We tend machine tools and small assembly cells, where people now lift parts in and out of the machines by hand.
We want a six-axis industrial robot arm for this work, 2,000 a year.

1. It carries 5 kg, gripper included, with the centre of mass up to 80 mm in front of the tool face and 50 mm off its axis.
2. It reaches 895 mm from the base's vertical axis to the wrist centre, and returns to a point within ±0.05 mm.
3. It swings at least ±150° on its base, rolls the forearm ±170°, bends the wrist ±120° and turns the tool ±300°. The three main axes do 240°/s, roll and bend 400°/s, and the tool 600°/s.
4. It weighs at most 35 kg, so that two people can set it down.
5. Our stands have a top 220 mm square with four M10 threads on a 160 mm square. Connections may overhang the back by 60 mm, before their plugs are fitted.
6. The tool face follows ISO 9409-1-31.5-4-M5.
7. Our existing cabinet supplies 200 V servo outputs, 1,000 W in all, and also 24 V and 5 V. When it cuts the supply, every axis must hold.
8. Two air lines for 4 mm hose and ten signal wires must be available at the elbow or beyond, with nothing run outside the arm up to there.
9. Machine doors open narrowly: the last 200 mm before the wrist centre may be at most 140 mm wide.
10. Coolant mist and splashes must stay out.
11. If control is lost at full speed, solid stops must hold the three main axes within their travel.
12. It works two shifts a day. A failed motor must be replaceable without separating the arm's joints, and positions must survive power cuts, also during servicing.

---

**What full stretch asks**

Stretched out level, the arm sets the size of everything behind it. I divide the reach as 88 mm from the base axis to the shoulder, 400 mm to the elbow, then 405 mm forward with a 40 mm offset: 88 + 400 + √(405² + 40²) = 895 mm. The tool face is 80 mm past the wrist centre, and the payload's centre another 80 mm out and 50 mm to the side. At the worst wrist angle it hangs 0.807 + √(0.16² + 0.05²) = 0.975 m from the shoulder, J2. That is 5 × 9.81 × 0.975 = 48 N m. The links add about 65 N m by my mass estimate, so J2 must hold about 113 N m.

At the elbow, J3, the payload gives 5 × 9.81 × 0.575 = 28 N m and the links about 15. At their worst angles, roll (J4) and bend (J5) each see 49 N × 0.168 m = 8.2 N m, plus about half a newton metre for the wrist itself. The tool axis, J6, sees 49 × 0.05 = 2.5 N m.

Repeatability chooses the reducers. One arc minute of backlash at 895 mm is 0.26 mm, five times the allowance, which rules out an ordinary planetary gearhead. I take strain wave reducers on all six axes.

**Where six motors can lie**

A 400 W motor with brake and encoder is 114 mm long. Set in line behind the J2 reducer, it would start 71 mm from the arm's mid-plane and end at 185 mm. Lying back across the arm and driving by belt, its body stays within 59 mm on one side and 55 mm on the other, under covers that end at 90 mm. So every axis gets a belt. This also frees the reducers' centres, and the harness passes through J1 and J4.

The J2 and J3 motors lie one above the other in the lower arm's middle. Their shafts are 63.4 mm apart and the motors 60 mm square, which leaves 3.4 mm. Tensioning both belts fully uses 3 mm of that.

For J6 I first consider a motor inside the wrist. Its body is 78 mm long, while the wrist housing reaches only 32 mm behind its centre, and its wires would have to cross J5. Instead both wrist motors lie across the forearm, 165 and 120 mm behind the wrist centre. One belt in each cheek leads forward. The J5 reducer fills one side of the wrist; a cross shaft and a pair of mitre gears on the other side drive J6. Bending J5 therefore turns the J6 input, and the controller must compensate.

**Drives**

Motor torque × belt ratio × reducer ratio × 0.75 efficiency gives the rated torque, unless the reducer's average limit is lower. For J2 that is 1.27 × 30/21 × 100 × 0.75 = 136 N m.

| Axis | Motor | Reducer | Rated / peak, N m | Static need, N m | Speed |
|---|---|---|---|---|---|
| J1 | 400 W | 80:1 | 95 / 178 | none | 270°/s |
| J2 | 400 W | 100:1 | 136 / 204 | 113 | 280°/s |
| J3 | 200 W | 100:1 | 48 / 107 | 43 | 300°/s |
| J4 | 100 W | 50:1 | 19 / 44 | 9 | 450°/s |
| J5 | 100 W | 80:1 | 14 / 30 | 9 | 450°/s |
| J6 | 50 W | 50:1 | 7 / 21 | 2.5 | 720°/s |

All motors may run at 7,000 rpm. J6 comes closest, with 120 × 50 × 30/26 = 6,920 rpm. When J5 runs flat out against it, J6 must be trimmed by about 0.14%.

**Two cheeks and a split**

A single-sided lower arm would be simpler, but J1's peak of 178 N m would then tilt the J2 reducer's own bearing. A second cheek with a 6812 ball bearing gives a span of about 70 mm, so the couple becomes 178 / 0.07 = 2.5 kN against a rating of 11.4 kN. The support journals slide in their bearings, so the reducers alone place the arm sideways. The second cheek also gives the cables a side away from the belts.

The reducer outputs sit deep in wells in the turret and the elbow, so a one-piece fork could not be slipped over them. I split the lower arm 25 mm off centre. The drive side carries both reducers and motors; the support side is added once turret and elbow are joined to it.

At the flange, a crossed roller bearing carries the tool. The payload's centre lies 96 mm ahead of it and 50 mm to the side, so the lever is up to 108 mm and the moment 5.3 N m. At rest the equivalent load is about 49 + 2 × 5.3 / 0.033 = 370 N, against a rating of 3.8 kN.

**Castings, covers and small pieces**

The eight structural pieces are A356, gravity die cast, heat treated to T6 and then milled. At 2,000 a year permanent dies make sense, and this process accepts the sand cores that turret, elbow, roll collar and forearm need. Most walls are about 5 mm with 1.5° of draft, and the large machined faces carry about 1 mm of stock or more. The covers are thin and open, so they are pressure die cast in A380 with 2.5 to 3 mm walls. One forearm cover fits both sides.

The support and bend journals and the wrist shafts are turned from C45, the cross journal and the reducer pulleys from 6061. Motor plates and brackets are laser-cut steel, and the cable tubes are moulded acetal. Motors, reducers, bearings, belts, mitre gears, seals and sockets are bought.

**Stopping a runaway**

J1 has one hardened 12 mm pin under the turret and one block in the base. Half the blade, a rubber pad and half the pin take up 14.5 mm on a 91 mm radius, or 9.2°, so the pad is met at 170.8° and I rate the axis at ±170°. At full speed and reach I estimate 113 J. The block's S355 blade, 9 × 24 mm and struck about 30 mm above its root, bends at 345 × 24 × 9² / 4 / 30 = 5.6 kN, as S355 bar over 16 mm thick yields at 345 MPa. It is meant to absorb the blow by bending, and is then renewed. That takes 113 / 5.6 = 20 mm, or 13° of swing; with the motor still pushing, uncurbed, at three times its rated torque, 3 × 95 / 0.091 = 3.1 kN, it takes 113 / 2.5 = 45 mm, more than the 30 mm it has. J2 works the same way with two pins. J3 meets a screw head at one end and a cast shoulder at the other.

**Wires that must twist**

Fine-stranded wires lie loose in a braided sleeve. They twist along J1 and J4, make a full loop round J2 and half a turn of a helix round J3. J4 is the hardest: 190° over 240 mm is 790° a metre. Two air unions and a 12-pin socket sit on the back of the elbow. No wire crosses J5.

**Building and servicing it**

The base gets its reducer and turret, then the drive side, elbow and J4 reducer follow. The support side closes the lower arm, and then come collar, forearm and wrist. The harness is drawn in before the covers go on. Motor plates have slots for belt tension. J2 to J6 motors come out behind covers; J1's comes out through the bottom, so the robot must leave its stand. The brake comes out with the motor, so the manual has the arm and its tool propped before a J2 to J6 motor is loosened.

**Check against the brief**

1. Payload: every drive holds it at rest; castings and joints in full motion are to be tested. At full stretch J2 exceeds its reducer's 87 N m life rating, so life depends on the cycle's average torque and speed, and must be worked out for your cycle before release. If it falls short, J2 needs a larger reducer, and that a larger shoulder: this one's well leaves only about 4 mm of wall in the turret's barrel.
2. Reach: met, 895 mm. Repeatability: to be tested.
3. Travel: met, with ±170°, ±190°, ±135° and ±360°. Speeds: the gearing allows them, lowest main axis 270°/s. But lifting at full stretch at 240°/s (4.19 rad/s) asks 113 × 4.19 / 0.75 = about 630 W of J2's 400 W motor, and 43 × 4.19 / 0.75 = about 240 W of J3's 200 W motor; whether they give that torque at that speed isn't shown, and has to be worked out from their torque curves.
4. Mass: met, 31 kg.
5. Stand: met. The foot is 196 mm square, with four 12 mm holes on the 160 mm square, and the sockets overhang 44 mm.
6. Tool face: met, with pilot, threads, dowel and a centre recess of 20 mm H7. A 12 mm recess would be smaller than the standard's, and a tool that centres there would not fit.
7. Supply: the voltages are met. The motors total 1,250 W, so staying within 1,000 W over a cycle is to be tested. Every motor has a brake, whose holding is to be tested; a broken belt would leave its axis unheld, as does taking out the motor, for which the arm is propped. The belts' reserve must be worked out for J2 to J6.
8. Air and signals: met at the elbow, with two 4 mm unions and ten wires to the socket, all led inside the arm.
9. Width: met, 122 mm with J4 at zero and at most 138 mm with the forearm rolled part way. With full corners on the covers it would then be up to about 149 mm, so their long edges are rounded off at 69 mm from the roll axis, which the motors allow.
10. Splashes: gaskets, sealed bearings, a lip seal at the tool flange and an X-ring under the turret are there; to be tested.
11. Stops: missed at full speed, where J1 and J2 run some degrees past their range while the blade bends. J1's does not hold if its motor still drives. Whether the blades otherwise hold is to be tested, and so are J3's stops, which are not calculated and must be. J1 and J2 need stronger blades, met early enough to stop them within range; J1 has 20° a side to spare, J2 loses some travel. How thick the blades must be, and what pins, castings and reducers then bear, has to be worked out.
12. Motor change: met, with J1's limitation. Positions: battery-backed encoders keep them through a power cut; keeping them while the cell is changed is to be tested, but with the only cell out nothing in the model feeds the encoders if the power fails, so a second cell or a buffer must be added, and an axis whose motor is changed must be set to zero again. Two-shift life of harness and J2 reducer: to be tested.

I have yet to draw the stronger stops and the encoders' second backup into the model that follows. They hold up its release.

design.py (build123d, millimetres) builds the pieces and their assembly, and ends with product, the parts list, where each made piece names the folder of its shop programs. Its other words: bodies: what moves as one, the first standing still; joins: how the copies of a body hold; joints: a tree, each at 0 in the pose drawn; couples: gears, screws, belts and cables; order: each copy with the way it comes from, and how far; show: about six seconds of the product at work; stands: false if it is held, hung or bolted down; mounted: what a wall, door or bench holds; carries: the load of its use; yearly: how many are made in a year; spec: the ratings, loads, sizes and flows of such a product; drives: what moves each axis; tools: tool points with their payload; unit: two parts of one bought reducer or screw; harnesses: wires and cables with their ends, holds and runs, cut to length. Part 1 of 4:

FILE: design.py
"""Six-axis handling arm: 5 kg payload, 895 mm reach, six belt-fed strain wave drives in cast aluminium links."""
import math
from collections import namedtuple
from contextlib import contextmanager
from functools import cache

from build123d import *


def polar(radius, angle, at=(0, 0)):
    return at[0] + radius * math.cos(math.radians(angle)), at[1] + radius * math.sin(math.radians(angle))


def bolt_circle(diameter, count, start=0, at=(0, 0)):
    return [polar(diameter / 2, start + 360 * k / count, at) for k in range(count)]


def four(du, dv, at=(0, 0)):
    return [(at[0] + a * du, at[1] + b * dv) for a, b in ((1, 1), (-1, 1), (-1, -1), (1, -1))]


Belt = namedtuple("Belt", "pitch width teeth driven driving")


def pitch_radius(belt, teeth):
    return teeth * belt.pitch / (2 * math.pi)


def centres(belt):
    """The distance between the pulleys at which the belt is tight."""
    free = (belt.teeth - (belt.driven + belt.driving) / 2) * belt.pitch
    return (free + math.sqrt(free**2 - 8 * pitch_radius(belt, belt.driven - belt.driving) ** 2)) / 4


# ---------------------------------------------------------------- Axes
# Each link is drawn about its own joint, x forward, y to the left, z up, as with the lower arm upright.
SHOULDER = (88, 330)  # J2 ahead of J1 and above the floor
ARM_LENGTH = 400  # J2 to J3
ELBOW_OFFSET = 40  # J3 to the J4 line
FOREARM_LENGTH = 405  # J3 to the wrist centre
FLANGE_FACE = 80  # wrist centre to the tool face
POSE = {"J1": 25, "J2": -19, "J3": -2, "J4": 0, "J5": -53, "J6": 0}
TRAVEL = {"J1": (-170, 170), "J2": (-65, 150), "J3": (-70, 190), "J4": (-190, 190), "J5": (-135, 135), "J6": (-360, 360)}  # each from the link before

# ---------------------------------------------------------------- Shop sizes
WALL = 5  # castings
SHELL, ARM_SHELL = 2.5, 3  # die-cast covers
STOCK = 1.5  # left on cast faces that are machined
DRAFT = math.tan(math.radians(1.5))
LEAD = 0.5  # chamfer at the mouth of a seat
EDGE_BREAK = 0.3  # round the milled faces of the large castings, which are drawn square
DOWEL_FLOAT, DOWEL_PLAY = 0.5, 0.02  # each way along, and across, the slot for the second dowel of a pair; its width is gauged to 0.01
PRESS, PIN_PRESS = 0.02, 0.014  # N7 seats in aluminium, for the large ball bearings and the stop pins
SLIDE = 0.01  # H7 seats, in which an outer ring slides
OVERSIZE, LIGHT_OVERSIZE = 0.01, 0.004  # k5 shafts, for the 6806 and the small ball bearings; no bearing has more than one ring pressed
PIN_OVERSIZE = 0.013  # m6
NIP = 0.3  # left under a piece that clamps a bearing ring, which may be 0.1 narrow
GASKET, GASKET_FREE = 1, 1.2  # squeezed and as cut
PLATE = 4  # motor plates
ZERO_KEY = 4  # the gauge with which an axis is set to zero
PITCH = {2.5: 0.45, 3: 0.5, 4: 0.7, 5: 0.8, 6: 1, 8: 1.25, 10: 1.5}  # ISO metric coarse
CLEAR = {2.5: 2.9, 3: 3.4, 4: 4.5, 5: 5.5, 6: 6.6}
RING_TERMINAL, EARTH_WASHER, EARTH_SHANK = 0.8, (8, 0.8), 7.2  # earth screws, M4 with a captive toothed washer
HEAD = {2.5: (4.5, 2), 3: (5.5, 2.5), 4: (7, 3), 5: (8.5, 4), 6: (10, 5), 8: (13, 6)}  # ISO 4762 head and key
POINT = math.tan(math.radians(20))  # of a 140 degree drill

# ---------------------------------------------------------------- Drives
# Hollow strain wave units: the flange seats on z = 0, the output looks up, the input end down.
Unit = namedtuple("Unit", "flange thick circle count screw body depth face end bore shaft output out_circle out_count out_screw hub hub_circle")
UNIT_25 = Unit(115, 9, 102, 12, 4, 90, 27.5, 21, 33.5, 29, 35, 76, 57, 16, 4, 42, 35.5)
UNIT_20 = Unit(95, 8, 84, 12, 3, 74, 25.5, 19, 31.5, 21, 26, 62, 46, 8, 4, 34, 27.5)
UNIT_17 = Unit(84, 7, 74, 12, 3, 64, 28.5, 20, 35.5, 19, 24, 54, 40, 12, 3, 32, 25.5)
PILOT = 2  # how deep an output sits in the link that it drives
# Cup set, size 14: the circular spline seats on z = 0, the cup hangs below.
SPLINE_D, SPLINE_W, SPLINE_CIRCLE = 50, 6, 44
CUP_D, CUP_DEPTH, CUP_BOSS, CUP_BOSS_T, CUP_BORE = 35.3, 18.5, 23, 3, 11
CUP_SCREWS, CUP_THREAD = bolt_circle(17, 6, 30), 4
CUP_DOWELS, CUP_DOWEL = bolt_circle(18.5, 2, 60), (3, 8)
CAM_W, CAM_HUB, CAM_HUB_L = 5.5, 14.6, 4.5
# Servo motors: the flange seats on z = 0, the shaft looks up; stator, brake and encoder are lengths. The shafts are ordered short.
Motor = namedtuple("Motor", "square pilot circle screws shaft shaft_length stator brake encoder belt")
MOTOR_400 = Motor(60, 50, 70, 4, 14, 25, 66, 28, 20, 19)
MOTOR_200 = MOTOR_400._replace(stator=49)
MOTOR_100 = Motor(40, 30, 46, 2, 8, 14, 46, 25, 17, 9.5)
MOTOR_50 = MOTOR_100._replace(stator=36)
MOTOR_FLANGE = 6
BELT = {"J1": Belt(5, 9, 46, 30, 24), "J2": Belt(5, 9, 68, 30, 21), "J3": Belt(3, 9, 202, 48, 48),
        "J4": Belt(3, 6, 82, 48, 30), "J5": Belt(3, 6, 140, 30, 30), "J6": Belt(3, 6, 108, 30, 26)}
RATIO = {"J1": 80, "J2": 100, "J3": 100, "J4": 50, "J5": 80, "J6": 50}
Tooth = namedtuple("Tooth", "land back depth root tip height crown fillet")  # the pulley's groove: depth and two radii; then the belt's tooth
TOOTH = {3: Tooth(0.38, 0.8, 1.28, 0.91, 0.3, 1.17, 0.87, 0.25), 5: Tooth(0.57, 1.2, 2.16, 1.56, 0.48, 2.06, 1.49, 0.43)}  # HTD 3M and 5M
GROOVE_FLARE = 7  # degrees a side
Pulley = namedtuple("Pulley", "unit web cup face")  # on a reducer's input end
PULLEY = {"J1": Pulley(UNIT_25, 12, 3, 10), "J2": Pulley(UNIT_25, 12, 3, 10), "J3": Pulley(UNIT_20, 6, 3.6, 9.6), "J4": Pulley(UNIT_17, 4, 5, 9)}
MITRE_MODULE, MITRE_TEETH, MITRE_BACK = 0.8, 20, 15
SUPPORT_BEARING, WRIST_BEARING, NEAR_BEARING, FLANGE_BEARING = (60, 78, 10), (40, 52, 7), (30, 42, 7), (25, 41, 8)  # bore, outside, width
SHAFT_BEARING, TIP_BEARING = (6, 13, 5), (4, 9, 4)

# ---------------------------------------------------------------- Overrun stops
STOP_FOOT, STOP_FOOT_T, STOP_BLOCK_SEAT = (-12, 12, -22, 22, 5.5), 10, 5  # x is radial
STOP_BLADE, STOP_BLADE_TOP, STOP_ROOT = 9, {"J1": 45, "J2": 28.5}, 2
STOP_PIN, STOP_PIN_L = 12, {"J1": 28, "J2": 20}
STOP_SCREWS = four(6, 15)
STOP_PAD = (20, 8, 4)
OVERRUN = 1  # degrees past the range, within which a pad is met

# ---------------------------------------------------------------- Base
FOOT, FOOT_T, FOOT_R, ANCHOR_PAD = 196, 10.5, 18, 13
ANCHORS = four(80, 80)
FOOT_DOWELS = [(55, -88), (-55, 88)]  # 6 H7
FOOT_DATUM, FRONT_FLAT, SIDE_FLAT = 97, (-38, 38), (-8, 50)  # milled reference edges
BARREL_R, BARREL_TOP_R, BARREL_TOP = 93, 88.5, 155
NECK_R, NECK_FOOT, BASE_TOP = 78, 171, 194
DECK, DECK_UNDER = 186, 174
BOX_BACK, BOX_HALF, BOX_TOP = -116, 61, 172
BOTTOM_T, BOTTOM_R, BOTTOM_HALF, BOTTOM_BACK, BOTTOM_SEAT = 2, 92, 59, -113.5, 5.5
BARREL_RIBS, BOX_RIBS = bolt_circle(168, 4, 45), [(-92, 52), (-92, -52)]
BOTTOM_SCREWS = BARREL_RIBS + BOX_RIBS
SKIRT_SEAL, SKIRT_GROOVE = (145.64, 3.53), (145.2, 153.4, 2.05)  # X-ring AS568-256 in the rim, squeezed 14% by the turret's skirt
ZERO_PAD, ZERO_PAD_PLUGS = 85, [(0, 184), (0, 167)]
PANEL_T, PANEL_HALF, PANEL_Z = 4, 55, (9, 167)  # connector plate
PANEL_WINDOW = (-43, 43, 18, 145.5)
PANEL_SCREWS = [(y, z) for y in (-49, 49) for z in (16, 88, 160)]
SOCKETS = [(0, 43), (0, 111)]  # power and signal, each with its lever below it
PANEL_UNIONS = [(-35, 140), (35, 140)]
BOARD, BOARD_AT, BOARD_HOLES = (50, 30), (-14, 77), four(21, 11)
J1_MOTOR = (centres(BELT["J1"]), 0)
J1_BELT_Z = DECK - UNIT_25.end - 7
J1_MOTOR_FACE = J1_BELT_Z - MOTOR_400.belt
J1_PLATE_SCREWS = [(43, 40), (18, 52), (18, -52), (43, -40)]
STOP_R, STOP_PIN_OUT = 91, 8  # circle of the J1 stop, and how far its pin stands out
J1_BLOCK_X, J1_BLOCK_SEAT = -STOP_R - 1, BASE_TOP - 0.5 - STOP_BLADE_TOP["J1"]
ROOF_PAD, ROOF_PAD_HALF, BASE_BRACKET, BASE_EARTH = 138, 29, (-76, -29), (-76, 14)  # under the stop block
SITE_EARTH, SITE_EARTH_SEAT = (-102, 42), BOX_TOP - 0.5  # outside

# ---------------------------------------------------------------- Turret
SKIRT, SKIRT_TOP, DOME_TOP = BASE_TOP + 1, 224, 274
TURRET_FLANGE_D, TURRET_SEAT = 144, 215
TURRET_SCREWS = bolt_circle(130, 6, 35)
TURRET_NECK_HALF, TURRET_R, TURRET_BLEND = 36, 64, 6
TURRET_CREST, TURRET_SLOPE = (-10, 299), 39
DOG_HALF, DOG_ROOT_HALF, DOG_FRONT, DOG_TOP = 14, 21, 101.5, 229
HATCH = (62, 52)  # on the neck's back
HATCH_SCREWS, HATCH_WINDOW, HATCH_CORNER = four(25, 20), (-25, 25, -20, 20), 13
HATCH_BRACKET, HATCH_CLIP_TURN = (8, 11), 28  # under the hatch
CREST_SCREW = (39, -20)  # past the hatch; it closes a thread for the user's cable clamp
LABEL_SEAT, LABEL_DEPTH = (-11, 23, 203, 215, 2), 0.6  # in the skirt's near side
HUB_FACE = -53  # near face of the turret's and the elbow's bearing hub
TURRET_PORT, TURRET_PORT_SEAT = (-26, 201), -71.5
J2_STOP_R, J2_OVERRUN = 74, 0.5
J2_BLOCK_ANGLE, J2_BLOCK_R, J2_BLOCK_SEAT = 230.5, 77, 25  # sunk in the neck's far side
J2_BLOCK = Plane((SHOULDER[0], J2_BLOCK_SEAT, SHOULDER[1]), z_dir=(0, 1, 0), x_dir=(1, 0, 0)).location * Rot(0, 0, -J2_BLOCK_ANGLE) * Pos(J2_BLOCK_R, 0, 0)
TURRET_EARTH = (-42, 10)  # under the hatch

# ---------------------------------------------------------------- Lower arm
ELBOW = (0, ARM_LENGTH)
ARM_OUTLINE = [(0, 0, 65), (441, 178, -400), (50, 352, -12), (*ELBOW, 55), (-256, 75, -200)]  # circles; a negative one is a hollow
CHEEK, CHEEK_FLOOR, SEAM, ARM_COVER_TOP = 55, 60, 71, 90
ARM_SPLIT = -25
BOX_FLOOR, SADDLE = 66, 207
ARM_COVER_SCREWS = [(0, -58), (54, 23), (34, 243), (34, 365), (0, 449), (-48, 365), (-49, 243), (-53, 23)]
ARM_JOINT_SCREWS = [(31, 82), (31, 190), (-47, 190), (-47, 108)]
ARM_DOWELS = [(31, 152), (-47, 152)]
ARM_MOTOR_X = -8
J2_MOTOR = (ARM_MOTOR_X, math.sqrt(centres(BELT["J2"]) ** 2 - ARM_MOTOR_X**2))
J3_MOTOR = (ARM_MOTOR_X, ARM_LENGTH - math.sqrt(centres(BELT["J3"]) ** 2 - ARM_MOTOR_X**2))
ARM_WINDOW = (ARM_MOTOR_X - 31.5, ARM_MOTOR_X + 31.5, 74.5, 200.5)
ARM_BELT_Y = 78
ARM_MOTOR_FACE = ARM_BELT_Y - MOTOR_400.belt
ARM_PLATE_SLOTS = (37, 14)
J2_SEAT, J3_SEAT = 37.5, 45.5
JOURNAL_SEAT, JOURNAL_PILOT, JOURNAL_FLANGE, JOURNAL_CIRCLE = 62, 64, 84, 74
J2_STOP_GAP = J2_OVERRUN + math.degrees(math.asin((STOP_BLADE / 2 + STOP_PAD[2] + STOP_PIN / 2) / J2_STOP_R))
J2_STOP_ANGLES = [J2_BLOCK_ANGLE + end + math.copysign(J2_STOP_GAP, end) for end in TRAVEL["J2"][::-1]]
J2_STOPS = [polar(J2_STOP_R, angle) for angle in J2_STOP_ANGLES]
J2_EAR_R, J2_EAR_ROOTS = 9.5, [(47, 72), (-55, 68)]  # each ear slopes up into the rim
J2_PIN_FLOOR = 67
J2_STRUT_TOP, J2_STRUT_ENDS = 42, [(34, 86), (-53, 84)]  # from behind each pin to the middle box
SCOOP, SCOOP_SIDE = [(41, 114, 12), (41, 97, 7), (60, 88, 7), (60, 142, 7), (44, 137, 7)], 17  # in the front of the middle box; the turret's dog enters it when the arm bows
J3_LUG, J3_LUG_TOP = (-20, -4, -75, -55), 46  # about the elbow, with a pad on each flank
ARM_CLIPS = [(31, 124), (14, 208)]
ARM_EARTH = (-28, 208)
CLIP_SEAT, CLIP_T, CLIP_W = 66, 1.2, 10

# ---------------------------------------------------------------- Elbow
ELBOW_HALF, ELBOW_BACK, ELBOW_FRONT, ELBOW_BOTTOM, ELBOW_TOP = 44, -55, 60, -57, 92
ROLL = (0, ELBOW_OFFSET)
J4_SEAT, ROLL_RING_R = 62.5, 53
J3_WALL = 20.5
J4_MOTOR = (-10, ELBOW_OFFSET - math.sqrt(centres(BELT["J4"]) ** 2 - 10**2))
J4_BELT_X = 27.5
J4_MOTOR_FACE = J4_BELT_X - MOTOR_100.belt
J4_PLATE_EARS = [(-24, -8), (24, -8)]
J4_PLATE_SCREWS = [(J4_MOTOR[0] + u, J4_MOTOR[1] + v) for u, v in J4_PLATE_EARS]
J4_BOSS, J4_THREAD, J4_PLUG = J4_MOTOR_FACE + PLATE, 10, 57.5  # the bosses are tapped from the front and plugged there
CAP_BACK, CAP_HALF, CAP_Z, CAP_SEAT = -97, 43, (-55, 61), -62
CAP_SCREWS = [(35, 53), (-35, 53), (-28, -50), (28, -50)]
ELBOW_UNIONS, USER_SOCKET = [(-28, 70), (-11, 70)], (18, 71)
ELBOW_PLUGS, RING_PLUG = [(27, 60), (53, -3), (50, -30)], (47, 41)
ELBOW_EYE, EYE_THREAD, ELBOW_PADS = (-10, 73), 15, (-20, 34)  # M8, for a DIN 580 eye
ELBOW_PAD_TOP = ELBOW_TOP + 5
ELBOW_BROW, RING_PAD = (ELBOW_BACK - 2.8, ELBOW_BACK + 5, 77, 85, 2.5), (49, 61, 86, 97, 2)  # over the unions, and on top of the ring
ELBOW_BRACKETS, ELBOW_CLIP_TURN, ELBOW_EARTHS = [(9, 29.5), (9, 5)], 20, [(28, -12), (28, -32)]  # under the cap
J3_STOP = polar(62, -13)  # a screw for the folded end; a cast shoulder stops the open end

# ---------------------------------------------------------------- Roll collar and forearm
TUBE_R, TUBE_FLAT, TUBE_START, TUBE_END = 49, 43, 95, 165
COLLAR_WEB = 93.5
JOINT, JOINT_HALF, JOINT_R = 175, (46, 48), 14
JOINT_SCREWS = four(38, 39)
JOINT_DOWELS = [(0, 40), (0, -40)]
FORE_HALF, FORE_DEEP, FORE_START, FORE_TAPER = 40, 47.5, 192, 312
FORK_ROOT, FORK_HALF, FORK_R = 318, 33, 32
WRIST = (FOREARM_LENGTH, 0)
FORE_COVER_SCREWS = [(x, s * z) for s in (1, -1) for x, z in ((199.5, 40), (255, 42), (303, 42), (355, 36))]
FORE_COVER_CREST, FORE_COVER_STEP, FORE_COVER_CAP = 250, 298, 381
FORE_COVER_TOP = (54, 61, 59, 57.5)  # at the start, the crest, past the step, on the cap
FORE_COVER_R = 69  # of the long edges, about the roll axis, so that the forearm passes a narrow door however it is rolled
J5_MOTOR = (FOREARM_LENGTH - centres(BELT["J5"]), 0)
J6_MOTOR = (FOREARM_LENGTH - centres(BELT["J6"]), 0)
WRIST_PLATE_SLOTS = (8, 28)
EAR_CIRCLE, EAR_R, CHEEK_ROOM = 65, 4, 28  # about the wrist centre; the last is the radius that the covers leave free
EAR_SCREWS = [polar(EAR_CIRCLE / 2, angle) for angle in (130, 167, 193, 230)]
RETAINER_SCREWS = bolt_circle(49, 6)
FORE_BRACKET, FORE_EARTH = (206, 24), (205, 26)
FORE_PLUGS, FORE_PORT = [(x, -10) for x in (196, 208, 220)], (182, 12)

# ---------------------------------------------------------------- Wrist
WRIST_R, WRIST_HALF, WRIST_FACE = 32, 32, 36
WRIST_PORT, MITRE_OUTLET, J5_OUTLET = (0, -5), (10, 2), (0, 14)  # grease ports
J5_INLET = polar(17.5, 30)  # over the teeth
J5_DOWELS, J5_DOWEL_IN = [(u, -v) for u, v in CUP_DOWELS], 5.2
J5_SHIM = (37, 41.8, 0.5)  # chosen 0.1 thicker than the gap, which springs the cheeks apart and preloads the two wrist bearings
J5_NEAR_BEARING = FORE_HALF - J5_SHIM[2] - NEAR_BEARING[2]
J5_OUTPUT = 14.5
J5_SEAT = J5_OUTPUT + CUP_DEPTH
J5_JOURNAL_D, J5_BEARING_Y, J5_EAR_TOP, J5_PLATE_TOP = 54, 17.5, 44, 44.8
CROSS_SEAT, CROSS_PILOT, CROSS_CIRCLE, CROSS_COLLAR, CROSS_END = 31.5, 18, 24, 33, 42  # journal of the cross shaft
SLEEVE_D, SLEEVE_SEAT, SLEEVE_SCREWS = 18, 26, bolt_circle(24, 2, 45)
NOSE_D, NOSE_FLANGE, NOSE_END, NOSE_CAP_END = 63, 41, 65.5, 76.5
NOSE_SCREWS = four(25.5, 25.5)
NOSE_CAP_CIRCLE = 56
NOSE_CAP_SCREWS = bolt_circle(NOSE_CAP_CIRCLE, 8, 22.5)
J6_SEAT = 38.5
J6_OUTPUT = J6_SEAT + CUP_DEPTH
J6_CAM_SCREW = J6_SEAT - CAM_W - CAM_HUB_L / 2
J6_PORTS = [(J6_CAM_SCREW, y) for y in (0, 8)]  # the first also leads to the cam's set screw
J6_BEARING_X = J6_OUTPUT + 3
J6_FLOOR = J6_SEAT - SPLINE_W - 3.5  # under the heads of the spline's screws
TOOL_FACE_D, TOOL_PILOT, TOOL_CIRCLE, TOOL_RECESS = 48, 40, 31.5, 20  # pilot, recess (H7), threads and dowel as ISO 9409-1-31.5-4-M5

# ---------------------------------------------------------------- Cable brackets
BRACKET_T, BRACKET_W, BRACKET_FOOT, BRACKET_HOLES = 3, 14, 26, (14, 21)
BRACKET_LONG, BRACKET_SHORT, BRACKET_CLIP = 40, 38, 32
BRACKET_NECK = (6, 2)  # below the tip, and the radius of its notches


# ================================================================ Sketches and features
# A direction is "+X" ... "-Z". Across x a spot is (y, z), across y (x, z), across z (x, y); a level is measured along the axis.
def point(axis, spot, level):
    u, v = spot
    return {"X": Vector(level, u, v), "Y": Vector(u, level, v), "Z": Vector(u, v, level)}[axis[-1]]


def sense(up):
    return -1 if up[0] == "-" else 1


def plane(axis, level=0):
    return {"X": Plane.YZ.offset(level), "Y": Plane.XZ.offset(-level), "Z": Plane.XY.offset(level)}[axis[-1]]


def seat(up, level=0, spot=(0, 0)):
    """A place on a face, with its z along up."""
    return Plane(point(up, spot, level), point(up, (1, 0), 0), point(up, (0, 0), sense(up))).location


def corners(points):
    """The circles that round the corners (u, v, radius) of an anticlockwise polygon."""
    circles = []
    for before, (u, v, radius), after in zip(points[-1:] + points[:-1], points, points[1:] + points[:1]):
        heading = math.atan2(v - before[1], u - before[0])
        turn = math.remainder(math.atan2(after[1] - v, after[0] - u) - heading, math.tau)
        radius = math.copysign(radius, turn)
        circles.append((*polar(radius / math.cos(turn / 2), math.degrees(heading + turn / 2) + 90, (u, v)), radius))
    return circles


def oblong(u0, u1, v0, v1, radius):
    return corners([(u0, v0, radius), (u1, v0, radius), (u1, v1, radius), (u0, v1, radius)])


def arcs(circles, inset=0):
    """Start, middle and end of each arc of the outline that runs anticlockwise round circles, straight between them."""
    if len(circles) == 1:
        return [[polar(circles[0][2] - inset, start + angle, circles[0]) for angle in (0, 90, 180)] for start in (0, 180)]
    normals = [math.degrees(math.atan2(d - b, c - a) - math.acos((r - s) / math.hypot(c - a, d - b)))
               for (a, b, r), (c, d, s) in zip(circles, circles[1:] + circles[:1])]
    found = []
    for k, (u, v, radius) in enumerate(circles):
        sweep_angle = (normals[k] - normals[k - 1]) % math.copysign(360, radius)
        found.append([polar(radius - inset, normals[k - 1] + f * sweep_angle, (u, v)) for f in (0, 0.5, 1)])
    return found


def chain(bends):
    """The closed line through arcs (start, middle, end), straight where they don't meet."""
    edges = []
    for (start, middle, end), following in zip(bends, bends[1:] + bends[:1]):
        if math.dist(start, end) > 0.001:
            edges.append(Edge.make_three_point_arc(start, middle, end))
        if math.dist(end, following[0]) > 1e-6:
            edges.append(Edge.make_line(end, following[0]))
    return Wire(edges)


def outline(circles, inset=0, on=Plane.XY):
    return on * Face(chain(arcs(circles, inset)))


def prism(circles, axis, start, end, inset=0):
    with BuildPart() as body:
        extrude(outline(circles, inset, plane(axis, start)), amount=end - start, dir=point(axis, (0, 0), 1))
    return body.part


def lofted(circles, axis, levels):
    """An outline carried through (level, inset) pairs."""
    with BuildPart() as body:
        loft([outline(circles, inset, plane(axis, level)) for level, inset in levels], ruled=True)
    return body.part


def edges_at(part, axis, level):
    k = "XYZ".index(axis)
    return part.edges().filter_by(lambda e: all(abs(tuple(e @ t)[k] - level) < 0.001 for t in (0, 0.4, 1)))


def drafted(circles, axis, parting, *ends, edge=0, inset=0, draft=DRAFT):
    """An outline drawn from the parting to one end or two, with draft, and a radius round each end."""
    with BuildPart() as body:
        add(lofted(circles, axis, [(level, inset + draft * abs(level - parting)) for level in sorted((parting, *ends))]))
        if edge:
            fillet([e for level in ends for e in edges_at(body, axis, level)], edge)
    return body.part


def revolved(points, axis="Z", spot=(0, 0)):
    """A round body from its half section, anticlockwise: (radius, level) or (radius, level, corner radius)."""
    with BuildPart() as body:
        revolve(outline(corners([(*p, 0)[:3] for p in points]), on=Plane.XZ), Axis.Z)
    return body.part.moved(seat("+" + axis, 0, spot))


def boss(axis, spot, radius, top, root, edge=0, draft=DRAFT):
    """A cast boss, which widens from its top to its root."""
    points = [(0, root), (radius + draft * abs(top - root), root), (radius, top, edge), (0, top)]
    return revolved(points if top > root else points[::-1], axis, spot)


def crowned(start, end, pull):
    """A slab between two levels of x, which thickens toward the parting."""
    rise = 60 * DRAFT
    return prism(corners([(start, -60, 0), (end, -60, 0), (end + rise, 0, 0), (end, 60, 0), (start, 60, 0), (start - rise, 0, 0)]), "Z" if pull == "Y" else "Y", -60, 60)


def creases(part, hollow=True, least=25):
    """The sharp inside (or outside) edges of a body."""
    sides = {}
    for face in part.faces():
        for edge in face.edges():
            sides.setdefault(edge, []).append((face, edge))
    found = []
    for edge, pair in sides.items():
        if len(pair) == 2 and edge.length > 0.01:
            first, second = (face.normal_at(edge @ 0.5) for face, _ in pair)
            if first.get_angle(second) > least and (first.cross(second).dot(pair[0][1] % 0.5) < 0) == hollow:
                found.append(edge)
    return found


# What is machined is listed as features. The tool comes from up, meets the piece at top and stops at floor.
Cut = namedtuple("Cut", "kind name up spots size top floor cored mouth", defaults=(0, None))


def facing(name, up, level, span, stock=6):
    return Cut("face", name, up, [], span, level + sense(up) * stock, level)


def pocket(name, up, span, radius, top, floor):
    return Cut("pocket", name, up, [], (*span, radius), top, floor)


def recess(name, up, spots, diameter, top, floor, cored=0):
    return Cut("recess", name, up, spots, diameter, top, floor, cored)


def bore(name, up, spot, diameter, top, floor, cored=0):
    """A fine-bored seat with its lead-in."""
    return Cut("bore", name, up, [spot], diameter, top, floor, cored, LEAD)


def undercut(name, up, diameter, outside, top, floor):
    """A ring behind a flange, cut from the side."""
    return Cut("undercut", name, up, [(0, 0)], diameter, top, floor, outside)


def groove(name, up, inside, outside, top, floor):
    """A ring in a face."""
    return Cut("groove", name, up, [(0, 0)], inside, top, floor, outside)


def drilled(name, up, spots, diameter, top, floor):
    return Cut("drill", name, up, spots, diameter, top, floor)


def reamed(name, up, spots, diameter, top, depth):
    return Cut("ream", name, up, spots, diameter, top, top - sense(up) * depth)


def dowel_seats(up, spots, diameter, top, depth):
    """A reamed hole places the piece on one dowel, and a slot that points at that hole clocks it on the other."""
    (u0, v0), (u1, v1) = spots
    ends = [polar(along, math.degrees(math.atan2(v1 - v0, u1 - u0)), spots[1]) for along in (-DOWEL_FLOAT, DOWEL_FLOAT)]
    return [reamed("first dowel", up, spots[:1], diameter, top, depth),
            Cut("slot", "slot for the second dowel", up, ends, diameter + DOWEL_PLAY, top, top - sense(up) * depth)]


def tapped(name, up, spots, thread, top, depth):
    return Cut("tap", name, up, spots, thread, top, top - sense(up) * depth)


def zero_slot(joint, up, start, end, top, floor):
    """One of two slots across a joint; at the joint's zero a stepped key drops into both."""
    half = ZERO_KEY / 2
    return pocket(f"{joint} zero slot", up, (start[0] - half, end[0] + half, start[1] - half, end[1] + half), half - 0.2, top, floor)


def pilot_hole(cut):
    """Diameter and full depth of the hole that is drilled first."""
    depth = abs(cut.top - cut.floor)
    if cut.kind == "tap":
        return round(cut.size - PITCH[cut.size], 2), depth + 1.6 * PITCH[cut.size]
    return (cut.size - 0.2, depth + 0.7) if cut.kind == "ream" else (cut.size, depth)


def taken_by(cut, frame):
    """The solids that a feature takes away."""
    if cut.kind in ("face", "pocket"):
        return [prism(oblong(*(*cut.size, 0)[:5]), cut.up[1], cut.floor, cut.top).moved(frame)]
    radius, depth = cut.size / 2, abs(cut.top - cut.floor)
    if cut.kind == "slot":
        return [prism([(*spot, radius) for spot in cut.spots], cut.up[1], cut.floor, cut.top).moved(frame)]
    if cut.kind in ("undercut", "groove"):
        return [revolved([(radius, -depth), (cut.cored / 2, -depth), (cut.cored / 2, 0), (radius, 0)]).moved(frame * seat(cut.up, cut.top))]
    section = [(0, -depth), (radius, -depth)]
    if cut.kind in ("drill", "ream", "tap"):
        first, deep = pilot_hole(cut)
        section = [(0, -deep - POINT * first / 2), (first / 2, -deep)] + [(first / 2, -depth), (radius, -depth)] * (first < cut.size)
    section += [(radius, -cut.mouth), (radius + cut.mouth, 0)] if cut.mouth else [(radius, 0)]
    tool = revolved(section + [(0, 0)])
    return [tool.moved(frame * seat(cut.up, cut.top, spot)) for spot in cut.spots]


def machine(cuts, frame=Location()):
    """Cuts the features from the part that is being built, side by side."""
    for up in dict.fromkeys(cut.up for cut in cuts):
        add([tool for cut in cuts if cut.up == up for tool in taken_by(cut, frame)], mode=Mode.SUBTRACT)


def flange_holes(unit, at=(0, 0)):
    return bolt_circle(unit.circle, unit.count, 180 / unit.count, at)


def output_holes(unit, at=(0, 0)):
    return bolt_circle(unit.out_circle, unit.out_count, 180 / unit.out_count, at)


def motor_holes(motor):
    return bolt_circle(motor.circle, motor.screws, 45)


CENTRE = (0, 0)


def stop_seat_cuts(x, floor, top):
    """The pocket whose walls take a stop block's side load."""
    x0, x1, y0, y1, radius = STOP_FOOT
    return [pocket("stop block seat", "+Z", (x + x0 - 0.2, x + x1 + 0.2, y0 - 0.1, y1 + 0.1), radius, top, floor),
            tapped("stop block screws", "+Z", [(x + u, v) for u, v in STOP_SCREWS], 5, floor, 15.2)]


# ================================================================ Base
def base_room():
    """The steel core, drawn out through the open bottom."""
    with BuildPart() as room:
        add(revolved([(0, -3), (BARREL_R - WALL + 0.5, -3), (BARREL_TOP_R - WALL, BARREL_TOP - 2, 15), (NECK_R - 9, DECK_UNDER, 4), (0, DECK_UNDER)]))
        add(drafted(oblong(BOX_BACK + 6, -40, WALL - BOX_HALF, BOX_HALF - WALL, 10), "Z", -3, BOX_TOP - 8, edge=3))
        fillet(creases(room), 5)
        add(boss("Z", CENTRE, UNIT_25.body / 2 - 2, DECK - 3, DECK_UNDER - 1, 3))
        add([boss("Z", spot, 6, J1_MOTOR_FACE + PLATE - STOCK, DECK_UNDER + 1, 1) for spot in J1_PLATE_SCREWS], mode=Mode.SUBTRACT)
        add([drafted([(x, y, 5), (1.15 * x, 1.15 * y, 11)], "Z", BOTTOM_SEAT - STOCK, DECK_UNDER + 1, draft=-1.3 * DRAFT) for x, y in BARREL_RIBS], mode=Mode.SUBTRACT)  # ribs to the anchors
        add([drafted([(x, y, 4.5), (1.2 * x, y, 7.5)], "Z", BOTTOM_SEAT - STOCK, DECK_UNDER + 1, draft=-DRAFT) for x, y in BOX_RIBS], mode=Mode.SUBTRACT)
        add(drafted(oblong(BOX_BACK, -68, -ROOF_PAD_HALF, ROOF_PAD_HALF, 6), "Z", DECK_UNDER + 1, ROOF_PAD - STOCK, edge=2), mode=Mode.SUBTRACT)
    return room.part


@cache
def base_casting():
    with BuildPart() as base:
        add(revolved([(0, -STOCK), (BARREL_R + 0.4, -STOCK), (BARREL_TOP_R, BARREL_TOP, 20), (NECK_R + 0.6, NECK_FOOT, 12), (NECK_R, BASE_TOP + STOCK), (0, BASE_TOP + STOCK)]))
        add(drafted(oblong(BOX_BACK - 5.5, -40, -BOX_HALF, BOX_HALF, 9), "Z", -STOCK, BOX_TOP, edge=3))
        add(drafted(oblong(-FOOT / 2, FOOT / 2, -FOOT / 2, FOOT / 2, FOOT_R), "Z", -STOCK, FOOT_T, edge=2))
        fillet([e for e in creases(base) if e in edges_at(base, "Z", FOOT_T) and e.geom_type == GeomType.CIRCLE], 2)
        add([boss("Z", spot, 12, ANCHOR_PAD + 1, 0) for spot in ANCHORS])
        add(drafted(oblong(60, ZERO_PAD, -9, 9, 3), "Z", BARREL_TOP - 5, BASE_TOP - 2, edge=1))  # pad of the zero mark
        add(boss("Z", CENTRE, NECK_R - 9, DECK + STOCK, BASE_TOP + 2, 3), mode=Mode.SUBTRACT)
        add(base_room(), mode=Mode.SUBTRACT)
    return base.part


BASE_CUTS = [
    facing("foot", "-Z", 0, (-128, 106, -106, 106), STOCK),
    recess("bottom plate seat", "-Z", [CENTRE], 2 * BOTTOM_R + 1, 0, BOTTOM_SEAT, 156),
    pocket("bottom plate seat in the box", "-Z", (BOTTOM_BACK - 0.5, -60, -BOTTOM_HALF - 0.5, BOTTOM_HALF + 0.5), 8.5, 0, BOTTOM_SEAT),
    recess("motor bosses", "-Z", J1_PLATE_SCREWS, 22, J1_MOTOR_FACE + PLATE - 2, J1_MOTOR_FACE + PLATE),
    tapped("motor plate screws", "-Z", J1_PLATE_SCREWS, 5, J1_MOTOR_FACE + PLATE, 12),
    tapped("bottom plate screws", "-Z", BOTTOM_SCREWS, 4, BOTTOM_SEAT, 9),
    reamed("foot dowels", "-Z", FOOT_DOWELS, 6, 0, 7),
    pocket("front reference edge", "-Z", (FOOT_DATUM, FOOT_DATUM + 14, *FRONT_FLAT), 6.5, -STOCK, FOOT_T + 0.5),
    pocket("side reference edge", "-Z", (*SIDE_FLAT, -FOOT_DATUM - 14, -FOOT_DATUM), 6.5, -STOCK, FOOT_T + 0.5),
    pocket("pad under the roof", "-Z", (-87, -66, -ROOF_PAD_HALF - 3, ROOF_PAD_HALF + 3), 5.5, ROOF_PAD - 2, ROOF_PAD),
    tapped("cable bracket screws", "-Z", [(BASE_BRACKET[0], BASE_BRACKET[1] + h) for h in BRACKET_HOLES], 3, ROOF_PAD, 8),
    tapped("earth screw", "-Z", [BASE_EARTH], 4, ROOF_PAD, 8),
    facing("rim", "+Z", BASE_TOP, (-80, 80, -80, 80)),
    recess("deck", "+Z", [CENTRE], 2 * NECK_R - 14, BASE_TOP, DECK),
    groove("seal groove", "+Z", *SKIRT_GROOVE[:2], BASE_TOP, BASE_TOP - SKIRT_GROOVE[2]),
    # At J1's zero a fork gauge slips over both the turret's stop pin and these flanks
    *[pocket("flank of the zero pad", "+Z", (NECK_R + 0.6, ZERO_PAD + 3, *sorted((s * STOP_PIN / 2, s * 11))), 1.8, BASE_TOP - 1.5, BASE_TOP - 8) for s in (1, -1)],
    bore("reducer seat", "+Z", CENTRE, UNIT_25.body, DECK, DECK_UNDER - 1),
    tapped("reducer screws", "+Z", flange_holes(UNIT_25), 4, DECK, 9),
    drilled("ways to the turret screws", "+Z", bolt_circle(130, 6), 10, DECK, ROOF_PAD - 2),
    *stop_seat_cuts(J1_BLOCK_X, J1_BLOCK_SEAT, BOX_TOP + 6),
    recess("seat of the outside earth screw", "+Z", [SITE_EARTH], 14, BOX_TOP + 1, SITE_EARTH_SEAT),
    tapped("outside earth screw", "+Z", [SITE_EARTH], 4, SITE_EARTH_SEAT, 9.5),
    recess("anchor seats", "+Z", ANCHORS, 26, ANCHOR_PAD + 1.5, ANCHOR_PAD),
    drilled("anchor holes", "-Z", ANCHORS, 12, 0, ANCHOR_PAD + 2),
    facing("connector face", "-X", BOX_BACK, (-64, 64, -3, 176)),
    pocket("connector window", "-X", PANEL_WINDOW, 6.5, BOX_BACK, BOX_BACK + 14),
    tapped("connector plate screws", "-X", PANEL_SCREWS, 4, BOX_BACK, 9),
    tapped("threads in the zero pad", "+X", ZERO_PAD_PLUGS, 4, ZERO_PAD, 8),
]


def make_base():
    with BuildPart() as base:
        add(base_casting())
        machine(BASE_CUTS)
    return base.part


# ================================================================ Turret
TURRET_HEEL = polar(-110, TURRET_SLOPE, TURRET_CREST)
J2_OUTPUT = J2_SEAT - UNIT_25.face
J2_WALL = J2_OUTPUT - 8
HATCH_FRAME = Pos(point("Y", polar(-41, TURRET_SLOPE, TURRET_CREST), 0)) * Rot(0, -TURRET_SLOPE, 0)
HATCH_SEAT = -1.5


@cache
def turret_core():
    """The sand core with its prints in the skirt and the bearing hub; the J2 cable loop slides in the barrel's wide fillet."""
    with BuildPart() as core:
        add(revolved([(0, 170), (70, 170), (70, TURRET_SEAT - STOCK, 2), (67, TURRET_SEAT - STOCK + 0.1), (67, 237, 12), (35, 263, 40), (0, DOME_TOP - WALL)]))
        add([boss("Z", spot, 6.5, TURRET_SEAT - STOCK + 0.3, 260) for spot in TURRET_SCREWS], mode=Mode.SUBTRACT)
        heel, crest = polar(-8, 90 + TURRET_SLOPE, polar(-70, TURRET_SLOPE, TURRET_CREST)), polar(-8, 90 + TURRET_SLOPE, TURRET_CREST)
        neck = [(heel[0], 232, 5), (56, 232, 5), (64, 262, 20), (95, 285, 5), (60, 320, 5), (30, 297, 6), (*crest, 10), (*heel, 5)]
        add(drafted(corners(neck), "Y", 0, WALL - TURRET_NECK_HALF, TURRET_NECK_HALF - WALL, edge=4))
        add(boss("Y", SHOULDER, TURRET_R - 1, J2_WALL - 1, 40, 12), mode=Mode.SUBTRACT)
        add(drafted(oblong(-17, 17, -38, 28, 9), "Z", 30, -12, edge=3).moved(J2_BLOCK), mode=Mode.SUBTRACT)  # metal round the stop block
        add(revolved([(0, -75), (33.5, -75), (35, -38, 2), (44, -38, 2), (46, -47, 3), (TURRET_R - WALL - 1.3, -47, 4), (TURRET_R - WALL, J2_WALL - 1, 12), (0, J2_WALL - 1)], "Y", SHOULDER))
    return core.part


def turret_dog():
    """It carries the J1 stop pin, and flares into the skirt."""
    side = [(50, SKIRT - 3, 4), (DOG_FRONT, SKIRT - 3, 5), (DOG_FRONT, 213, 8), (86, DOG_TOP, 8), (50, DOG_TOP, 4)]
    flank = [(DOG_FRONT + 4, DOG_HALF - 1, 0), (NECK_R - 2, DOG_ROOT_HALF, 10), (*polar(NECK_R - 4, 32), 0)]
    with BuildPart() as dog:
        add(drafted(corners(side), "Y", 0, -45, 45))
        add(prism(corners(flank + [(x, -y, radius) for x, y, radius in flank[::-1]]), "Z", 180, 240), mode=Mode.INTERSECT)
        fillet([e for e in creases(dog, False) if e.center().X > NECK_R], 3)
    return dog.part


@cache
def turret_casting():
    with BuildPart() as turret:
        neck = [(TURRET_HEEL[0], 205, 10), (69, 205, 10), (69, 254, 18), (100, 278, 10), (90, 305, 10), (*TURRET_CREST, 20), (*TURRET_HEEL, 10)]
        add(drafted(corners(neck), "Y", 0, -TURRET_NECK_HALF, TURRET_NECK_HALF, edge=7))
        add(prism([(0, 0, NECK_R - 1), (120, 0, NECK_R - 1)], "Z", 218, 320), mode=Mode.INTERSECT)  # the neck's back follows the skirt
        fillet([e for e in creases(turret, False) if e.center().Z > 219], 4)
        add(revolved([(0, SKIRT - STOCK - 2), (NECK_R, SKIRT - STOCK), (NECK_R, SKIRT_TOP + 5, 8), (52, 262, 60), (0, DOME_TOP + 2)]))
        fillet(creases(turret, least=3), TURRET_BLEND)
        add(revolved([(0, HUB_FACE - STOCK), (45, HUB_FACE - STOCK), (47, HUB_FACE + 1), (TURRET_R - 1.4, HUB_FACE + 1, 4), (TURRET_R, 0), (TURRET_R - 1, J2_SEAT + 0.5), (0, J2_SEAT + 0.5)], "Y", SHOULDER))
        add(turret_dog())
        add(drafted(oblong(*LABEL_SEAT), "Y", -NECK_R - 1, 8 - NECK_R) - prism([(0, 0, NECK_R - LABEL_DEPTH)], "Z", SKIRT, SKIRT_TOP), mode=Mode.SUBTRACT)
        add(revolved([(0, J2_OUTPUT + STOCK), (35, J2_OUTPUT + STOCK), (44, J2_OUTPUT + 4), (45.5, J2_OUTPUT + 8.5), (56.5, J2_OUTPUT + 8.5, 2), (57, 40), (0, 40)], "Y", SHOULDER), mode=Mode.SUBTRACT)
        add(turret_core(), mode=Mode.SUBTRACT)
    return turret.part


def hub_cuts(spot):
    """The seat of a support bearing in the near side of the turret or the elbow."""
    shoulder = HUB_FACE + SUPPORT_BEARING[2]
    return [recess("hub face", "-Y", [spot], 100, HUB_FACE - 2, HUB_FACE, 64),
            recess("way for the cables", "-Y", [spot], 73, HUB_FACE, -36, 64),
            bore("support bearing seat", "-Y", spot, SUPPORT_BEARING[1] - PRESS, HUB_FACE, shoulder, 73)]


def output_cuts(unit, spot, rim, face, wall):
    """The stepped well in the far side that takes a reducer's output."""
    step = face + unit.face - unit.thick - unit.screw - 1
    return [recess("room for the reducer flange", "+Y", [spot], unit.flange + 2.5, rim, step),
            recess("room for the reducer body", "+Y", [spot], unit.body + 3, step, face + PILOT),
            bore("output pilot", "+Y", spot, unit.output, face + PILOT, face),
            recess("room for the hollow shaft", "+Y", [spot], unit.shaft + 3, face, face - 2),
            drilled("output screws", "+Y", output_holes(unit, spot), CLEAR[unit.out_screw], face, wall - 1.5),
            recess("seat of the output screws", "-Y", [spot], unit.out_circle + 10, wall - 2, wall)]


TURRET_CUTS = [
    facing("skirt", "-Z", SKIRT, (-84, 104, -84, 84)),
    recess("flange seat", "-Z", [CENTRE], TURRET_FLANGE_D, SKIRT, TURRET_SEAT, 114),
    tapped("flange screws", "-Z", TURRET_SCREWS, 5, TURRET_SEAT, 12),
    bore("stop pin seat", "-Z", (STOP_R, 0), STOP_PIN - PIN_PRESS, SKIRT, SKIRT + STOP_PIN_L["J1"] - STOP_PIN_OUT),
    drilled("way to knock the pin out", "-Z", [(STOP_R, 0)], 8, SKIRT, DOG_TOP),
    recess("far rim", "+Y", [SHOULDER], 2 * TURRET_R + 1, J2_SEAT + 1, J2_SEAT - 1, 110),
    *output_cuts(UNIT_25, SHOULDER, J2_SEAT - 1, J2_OUTPUT, J2_WALL),
    tapped("loop guard screw", "+Y", [SHOULDER], 4, J2_OUTPUT - 2, 9),
    *hub_cuts(SHOULDER),
    zero_slot("J2", "-Y", *[(SHOULDER[0] - out, SHOULDER[1]) for out in (64, 62.5)], HUB_FACE, HUB_FACE + 9),
    recess("seat of the purge plug", "-X", [TURRET_PORT], 10, TURRET_PORT_SEAT - 5, TURRET_PORT_SEAT),
    tapped("purge plug", "-X", [TURRET_PORT], 5, TURRET_PORT_SEAT, 8),
]
HATCH_CUTS = [
    pocket("hatch seat", "+Z", (-HATCH[0] / 2 - 0.5, HATCH[0] / 2 + 0.5, -HATCH[1] / 2 - 0.5, HATCH[1] / 2 + 0.5), 6.5, 1, HATCH_SEAT),
    pocket("hatch window", "+Z", HATCH_WINDOW, HATCH_CORNER, HATCH_SEAT, -10),
    tapped("hatch screws", "+Z", HATCH_SCREWS, 3, HATCH_SEAT, 8),
    recess("seat of the crest screw", "+Z", [CREST_SCREW], 9, 1, HATCH_SEAT),
    tapped("crest screw", "+Z", [CREST_SCREW], 4, HATCH_SEAT, 10.5),
]
J2_BLOCK_CUTS = stop_seat_cuts(0, 0, 22)


def make_turret():
    with BuildPart() as turret:
        add(turret_casting())
        machine(TURRET_CUTS)
        machine(HATCH_CUTS, HATCH_FRAME)
        machine(J2_BLOCK_CUTS, J2_BLOCK)
    return turret.part


# ================================================================ Lower arm
def arm_lug(spot, radius):
    """The outline of a screw boss that runs out into the arm's rim."""
    x, z = spot
    return [(x, z, radius), (*polar(14, math.degrees(math.atan2(z - min(max(z, 0), ARM_LENGTH), x)), spot), radius + 3)]

def arm_side(split):
    """One cheek, its cover side toward +y, with its share of the middle box down to y = split."""
    top, end = SEAM + STOCK, split - STOCK
    shoulder_gap = [(-90, -90, 5), (100, -90, 5), (100, 170, 5), (31, BOX_FLOOR, 14), (-46, BOX_FLOOR, 12), (-90, 130, 5)]
    elbow_gap = [(-60, SADDLE + DRAFT * (-60 - split), 0), (38, SADDLE + DRAFT * (38 - split), 14), (CHEEK, 320, 300), (CHEEK, 480, 0), (-60, 480, 0)]
    floor = [(CHEEK_FLOOR, -80, 0), (80, -80, 0), (80, 480, 0), (CHEEK_FLOOR, 480, 0), (CHEEK_FLOOR, 320, 300), (44, SADDLE + 5, 4), (CHEEK_FLOOR, SADDLE + 3, 3)]
    motor_room = [(-44, 71.8, 9), (24.4, 71.8, 6), (24.4, 150, 10), (33.5, 166, 10), (33.5, 202.5, 8), (-49, 202.5, 8), (-49, 80, 9)]
    with BuildPart() as room:  # under the cover
        add(drafted(ARM_OUTLINE, "Y", top + 1, 40, inset=4.5))
        add(prism(corners(floor), "X", -100, 100), mode=Mode.INTERSECT)
        add([drafted(arm_lug(spot, 5), "Y", top + 2, 38, draft=-DRAFT) for spot in ARM_COVER_SCREWS], mode=Mode.SUBTRACT)
        add([drafted(oblong(-70, 70, z - 3, z + 3, 2.5), "Y", 38, 66, edge=1.5) for z in (280, 335)], mode=Mode.SUBTRACT)
    with BuildPart() as box:  # round the motors
        add(drafted(corners(motor_room), "Y", end - 0.5, 51, edge=3))
        add([drafted([(x, z, 5), (1.5 * x, z, 7)], "Y", end - 1, 52, draft=-0.7 * DRAFT) for x, z in ARM_JOINT_SCREWS + ARM_DOWELS], mode=Mode.SUBTRACT)
    with BuildPart() as side:
        add(drafted(ARM_OUTLINE, "Y", top, end))
        add(drafted(corners(shoulder_gap), "Y", end - 1, CHEEK, edge=4, inset=-2), mode=Mode.SUBTRACT)
        add(prism(corners(elbow_gap), "X", -100, 100), mode=Mode.SUBTRACT)
        fillet(edges_at(side, "Y", CHEEK).sort_by(Axis.Z)[-1], 4)
        fillet(edges_at(side, "Y", CHEEK).sort_by(Axis.Z)[0], 3)
        add(room.part, mode=Mode.SUBTRACT)
        add(box.part, mode=Mode.SUBTRACT)
    return side.part


def arm_scoop():
    """It is drawn toward the split, and its far side slopes."""
    with BuildPart() as scoop:
        add(drafted(SCOOP, "Y", ARM_SPLIT - 2, CHEEK))
        split(bisect_by=Plane((SCOOP[0][0] - SCOOP[0][2], SCOOP_SIDE, 0), z_dir=(1, -2, 0)))
        fillet([e for e in creases(scoop, False) if e.center().Y > ARM_SPLIT], 3)
    return scoop.part


@cache
def drive_side_casting():
    with BuildPart() as side:
        add(arm_side(ARM_SPLIT))
        for unit, spot, level in ((UNIT_25, CENTRE, J2_SEAT), (UNIT_20, ELBOW, J3_SEAT)):
            add(boss("Y", spot, unit.flange / 2, level - STOCK, CHEEK + 1))
            add(boss("Y", spot, unit.body / 2 - 2.5, level + 3.5, CHEEK_FLOOR + 1, 3), mode=Mode.SUBTRACT)
        add(arm_scoop(), mode=Mode.SUBTRACT)
        for angle, root, end, turn in zip(J2_STOP_ANGLES, J2_EAR_ROOTS, J2_STRUT_ENDS, (1, -1)):
            ear = [(*polar(J2_STOP_R, angle), J2_EAR_R), (*root, 6), (*polar(58, angle - 9 * turn), 6)]
            add(drafted(ear[::turn], "Y", SEAM + STOCK, CHEEK) - prism(ARM_OUTLINE, "Y", CHEEK_FLOOR - 1, SEAM + 2, inset=3))
            strut = [polar(54, angle), polar(J2_STOP_R + J2_EAR_R - 1, angle), (root[0] + 2 * turn, root[1] + 2), end, polar(54, angle + 27 * turn)]
            add(drafted(corners([(*spot, 2) for spot in strut[::turn]]), "Y", CHEEK + 1, J2_STRUT_TOP, edge=1))
        add(drafted(oblong(*J3_LUG, 1), "Y", CHEEK + 1, J3_LUG_TOP, inset=-1).moved(Pos(0, 0, ARM_LENGTH - 0.5)))
    return side.part


@cache
def support_side_casting():
    with BuildPart() as side:
        add(arm_side(-ARM_SPLIT))
        add([boss("Y", spot, JOURNAL_FLANGE / 2, JOURNAL_SEAT + 1, CHEEK_FLOOR - 1) for spot in (CENTRE, ELBOW)])
        add([boss("Y", spot, JOURNAL_PILOT / 2 - 2, CHEEK_FLOOR - 0.5, JOURNAL_SEAT + 2) for spot in (CENTRE, ELBOW)], mode=Mode.SUBTRACT)
        add([boss("Y", spot, 5, CLIP_SEAT + 1, level) for spot, level in zip((*ARM_CLIPS, ARM_EARTH), (55, 43, 43))])
        mirror(about=Plane.XZ, mode=Mode.REPLACE)
    return side.part


ARM_SPAN = (-78, 78, -72, 462)
DRIVE_SIDE_CUTS = [
    facing("cover face", "+Y", SEAM, ARM_SPAN),
    pocket("motor seats", "+Y", (ARM_MOTOR_X - 43, ARM_MOTOR_X + 43, 72, 203), 5.5, SEAM, ARM_MOTOR_FACE),
    pocket("motor window", "+Y", ARM_WINDOW, 5.5, ARM_MOTOR_FACE, 46),
    tapped("cover screws", "+Y", ARM_COVER_SCREWS, 4, SEAM, 8.5),
    tapped("motor plate screws", "+Y", four(*ARM_PLATE_SLOTS, J2_MOTOR) + four(*ARM_PLATE_SLOTS, J3_MOTOR), 4, ARM_MOTOR_FACE, 13),
    facing("joint face", "-Y", ARM_SPLIT, (-62, 58, 60, 215)),
    tapped("joint screws", "-Y", ARM_JOINT_SCREWS, 5, ARM_SPLIT, 13),
    reamed("dowels", "-Y", ARM_DOWELS, 5, ARM_SPLIT, 8),
    recess("J2 reducer face", "-Y", [CENTRE], UNIT_25.flange + 3, J2_SEAT - 2, J2_SEAT),
    bore("J2 reducer seat", "-Y", CENTRE, UNIT_25.body, J2_SEAT, CHEEK_FLOOR + 1),
    tapped("J2 reducer screws", "-Y", flange_holes(UNIT_25), 4, J2_SEAT, 9),
    recess("J3 reducer face", "-Y", [ELBOW], UNIT_20.flange + 3, J3_SEAT - 2, J3_SEAT),
    bore("J3 reducer seat", "-Y", ELBOW, UNIT_20.body, J3_SEAT, CHEEK_FLOOR + 1),
    tapped("J3 reducer screws", "-Y", flange_holes(UNIT_20, ELBOW), 3, J3_SEAT, 8),
    *[bore("stop pin seat", "-Y", spot, STOP_PIN - PIN_PRESS, J2_STRUT_TOP, J2_PIN_FLOOR) for spot in J2_STOPS],
    drilled("ways to knock the pins out", "+Y", J2_STOPS, CLEAR[5], SEAM, J2_PIN_FLOOR - 1),
    *[pocket("flank of the stop lug", "-Y", (x, x + 8, ARM_LENGTH + J3_LUG[2] - 5, ARM_LENGTH + J3_LUG[3] + 4), 3.5, J3_LUG_TOP - 0.5, CHEEK - 0.8) for x in (J3_LUG[0] - 8, J3_LUG[1])],
    zero_slot("J3", "-Y", (-56, ARM_LENGTH), (-54.5, ARM_LENGTH), CHEEK - 1, CHEEK + 8),
]
SUPPORT_SIDE_CUTS = [
    facing("cover face", "-Y", -SEAM, ARM_SPAN),
    pocket("motor window", "-Y", ARM_WINDOW, 5.5, -SEAM, -46),
    recess("journal faces", "-Y", [CENTRE, ELBOW], JOURNAL_FLANGE + 1, -JOURNAL_SEAT - 2, -JOURNAL_SEAT, 56),
    bore("J2 journal seat", "-Y", CENTRE, JOURNAL_PILOT, -JOURNAL_SEAT, 1 - CHEEK),
    bore("J3 journal seat", "-Y", ELBOW, JOURNAL_PILOT, -JOURNAL_SEAT, 1 - CHEEK),
    tapped("journal screws", "-Y", bolt_circle(JOURNAL_CIRCLE, 6) + bolt_circle(JOURNAL_CIRCLE, 6, 0, ELBOW), 4, -JOURNAL_SEAT, 9),
    tapped("cover screws", "-Y", ARM_COVER_SCREWS, 4, -SEAM, 8.5),
    recess("seats of the joint screws", "-Y", ARM_JOINT_SCREWS, 9.5, -SEAM, -CHEEK),
    drilled("joint screws", "-Y", ARM_JOINT_SCREWS, CLEAR[5], -CHEEK, ARM_SPLIT + 0.5),
    recess("seats of the clips and the earth screw", "-Y", [*ARM_CLIPS, ARM_EARTH], 12, -CLIP_SEAT - 2, -CLIP_SEAT),
    tapped("clip and earth screws", "-Y", [*ARM_CLIPS, ARM_EARTH], 4, -CLIP_SEAT, 10),
    facing("joint face", "+Y", ARM_SPLIT, (-62, 58, 60, 215)),
    *dowel_seats("+Y", ARM_DOWELS, 5, ARM_SPLIT, 9),
    zero_slot("J2", "+Y", (-66, 0), (-64.5, 0), 1 - CHEEK, -CHEEK - 8),
]


def make_lower_arm_drive_side():
    with BuildPart() as side:
        add(drive_side_casting())
        machine(DRIVE_SIDE_CUTS)
    return side.part


def make_lower_arm_support_side():
    with BuildPart() as side:
        add(support_side_casting())
        machine(SUPPORT_SIDE_CUTS)
    return side.part


ARM_COVER_SEAT = SEAM + GASKET + 4


@cache
def arm_cover_casting(side):
    """side is 1 for the belt cover and -1 for the cable cover."""
    rim, top = SEAM + GASKET - 0.5, ARM_COVER_TOP
    with BuildPart() as room:
        add(lofted(ARM_OUTLINE, "Y", [(rim - 1, ARM_SHELL), (rim + 6, ARM_SHELL + 0.4), (top - ARM_SHELL, 17.3)]))
        fillet(edges_at(room, "Y", top - ARM_SHELL) + edges_at(room, "Y", rim + 6), 3)
        add([drafted(arm_lug(spot, 6.5), "Y", rim - 2, top, draft=-2 * DRAFT) for spot in ARM_COVER_SCREWS], mode=Mode.SUBTRACT)
    with BuildPart() as cover:
        add(lofted(ARM_OUTLINE, "Y", [(rim, 0), (rim + 7.5, 0.3), (top, 16.5)]))
        fillet(edges_at(cover, "Y", top) + edges_at(cover, "Y", rim + 7.5), 5)
        add(room.part, mode=Mode.SUBTRACT)
        add([boss("Y", spot, 4.3, ARM_COVER_SEAT, top + 1, 0.5, 2 * DRAFT) for spot in ARM_COVER_SCREWS], mode=Mode.SUBTRACT)
        if side < 0:
            mirror(about=Plane.XZ, mode=Mode.REPLACE)
    return cover.part


def arm_cover_cuts(side):
    up = "-Y" if side > 0 else "+Y"
    return [facing("rim", up, side * (SEAM + GASKET), ARM_SPAN, 1),
            drilled("screws", up, ARM_COVER_SCREWS, CLEAR[4], side * (SEAM + GASKET), side * (ARM_COVER_SEAT + 0.5))]


def make_belt_cover():
    with BuildPart() as cover:
        add(arm_cover_casting(1))
        machine(arm_cover_cuts(1))
    return cover.part


def make_cable_cover():
    with BuildPart() as cover:
        add(arm_cover_casting(-1))
        machine(arm_cover_cuts(-1))
    return cover.part


# ================================================================ Elbow
J3_OUTPUT = J3_SEAT - UNIT_20.face


@cache
def elbow_core():
    """The sand core with its prints at the front, the back and the bearing hub."""
    inside = [(-48, -50, 6), (25, -50, 20), (50, -32, 12), (50, 86, 6), (-28, 86, 30), (-48, 78, 4)]
    with BuildPart() as core:
        add(drafted(corners(inside), "Y", 0, WALL - ELBOW_HALF, ELBOW_HALF - WALL, edge=4))
        add(revolved([(0, J3_WALL - 1.2), (40, J3_WALL - 1.2, 4), (46, 28.5, 3), (54, 28.5, 3), (54.5, 45), (0, 45)], "Y"), mode=Mode.SUBTRACT)
        add(prism([(*ROLL, 25.5), (*J4_MOTOR, 17)], "X", J4_BELT_X - 5, J4_BELT_X + 6))  # room for the belt
        add([prism([(y, z, 5), (y + side * 15, z, 7)], "X", J4_BOSS + 1, 55) for (y, z), side in zip(J4_PLATE_SCREWS, (-1, 1))], mode=Mode.SUBTRACT)
        add([boss("X", spot, 4.2, J4_BOSS - 1, J4_BOSS + 2) for spot in J4_PLATE_SCREWS], mode=Mode.SUBTRACT)
        add(boss("Y", ELBOW_EYE, 8, EYE_THREAD - ELBOW_HALF, -ELBOW_HALF, 2), mode=Mode.SUBTRACT)
        add(boss("Y", CENTRE, 34, -75, -38))
        add(boss("X", ROLL, UNIT_17.body / 2 - 2, 85, 45, draft=0))
        add(boss("X", (0, 12), 14, -78, -45, draft=0))
    return core.part
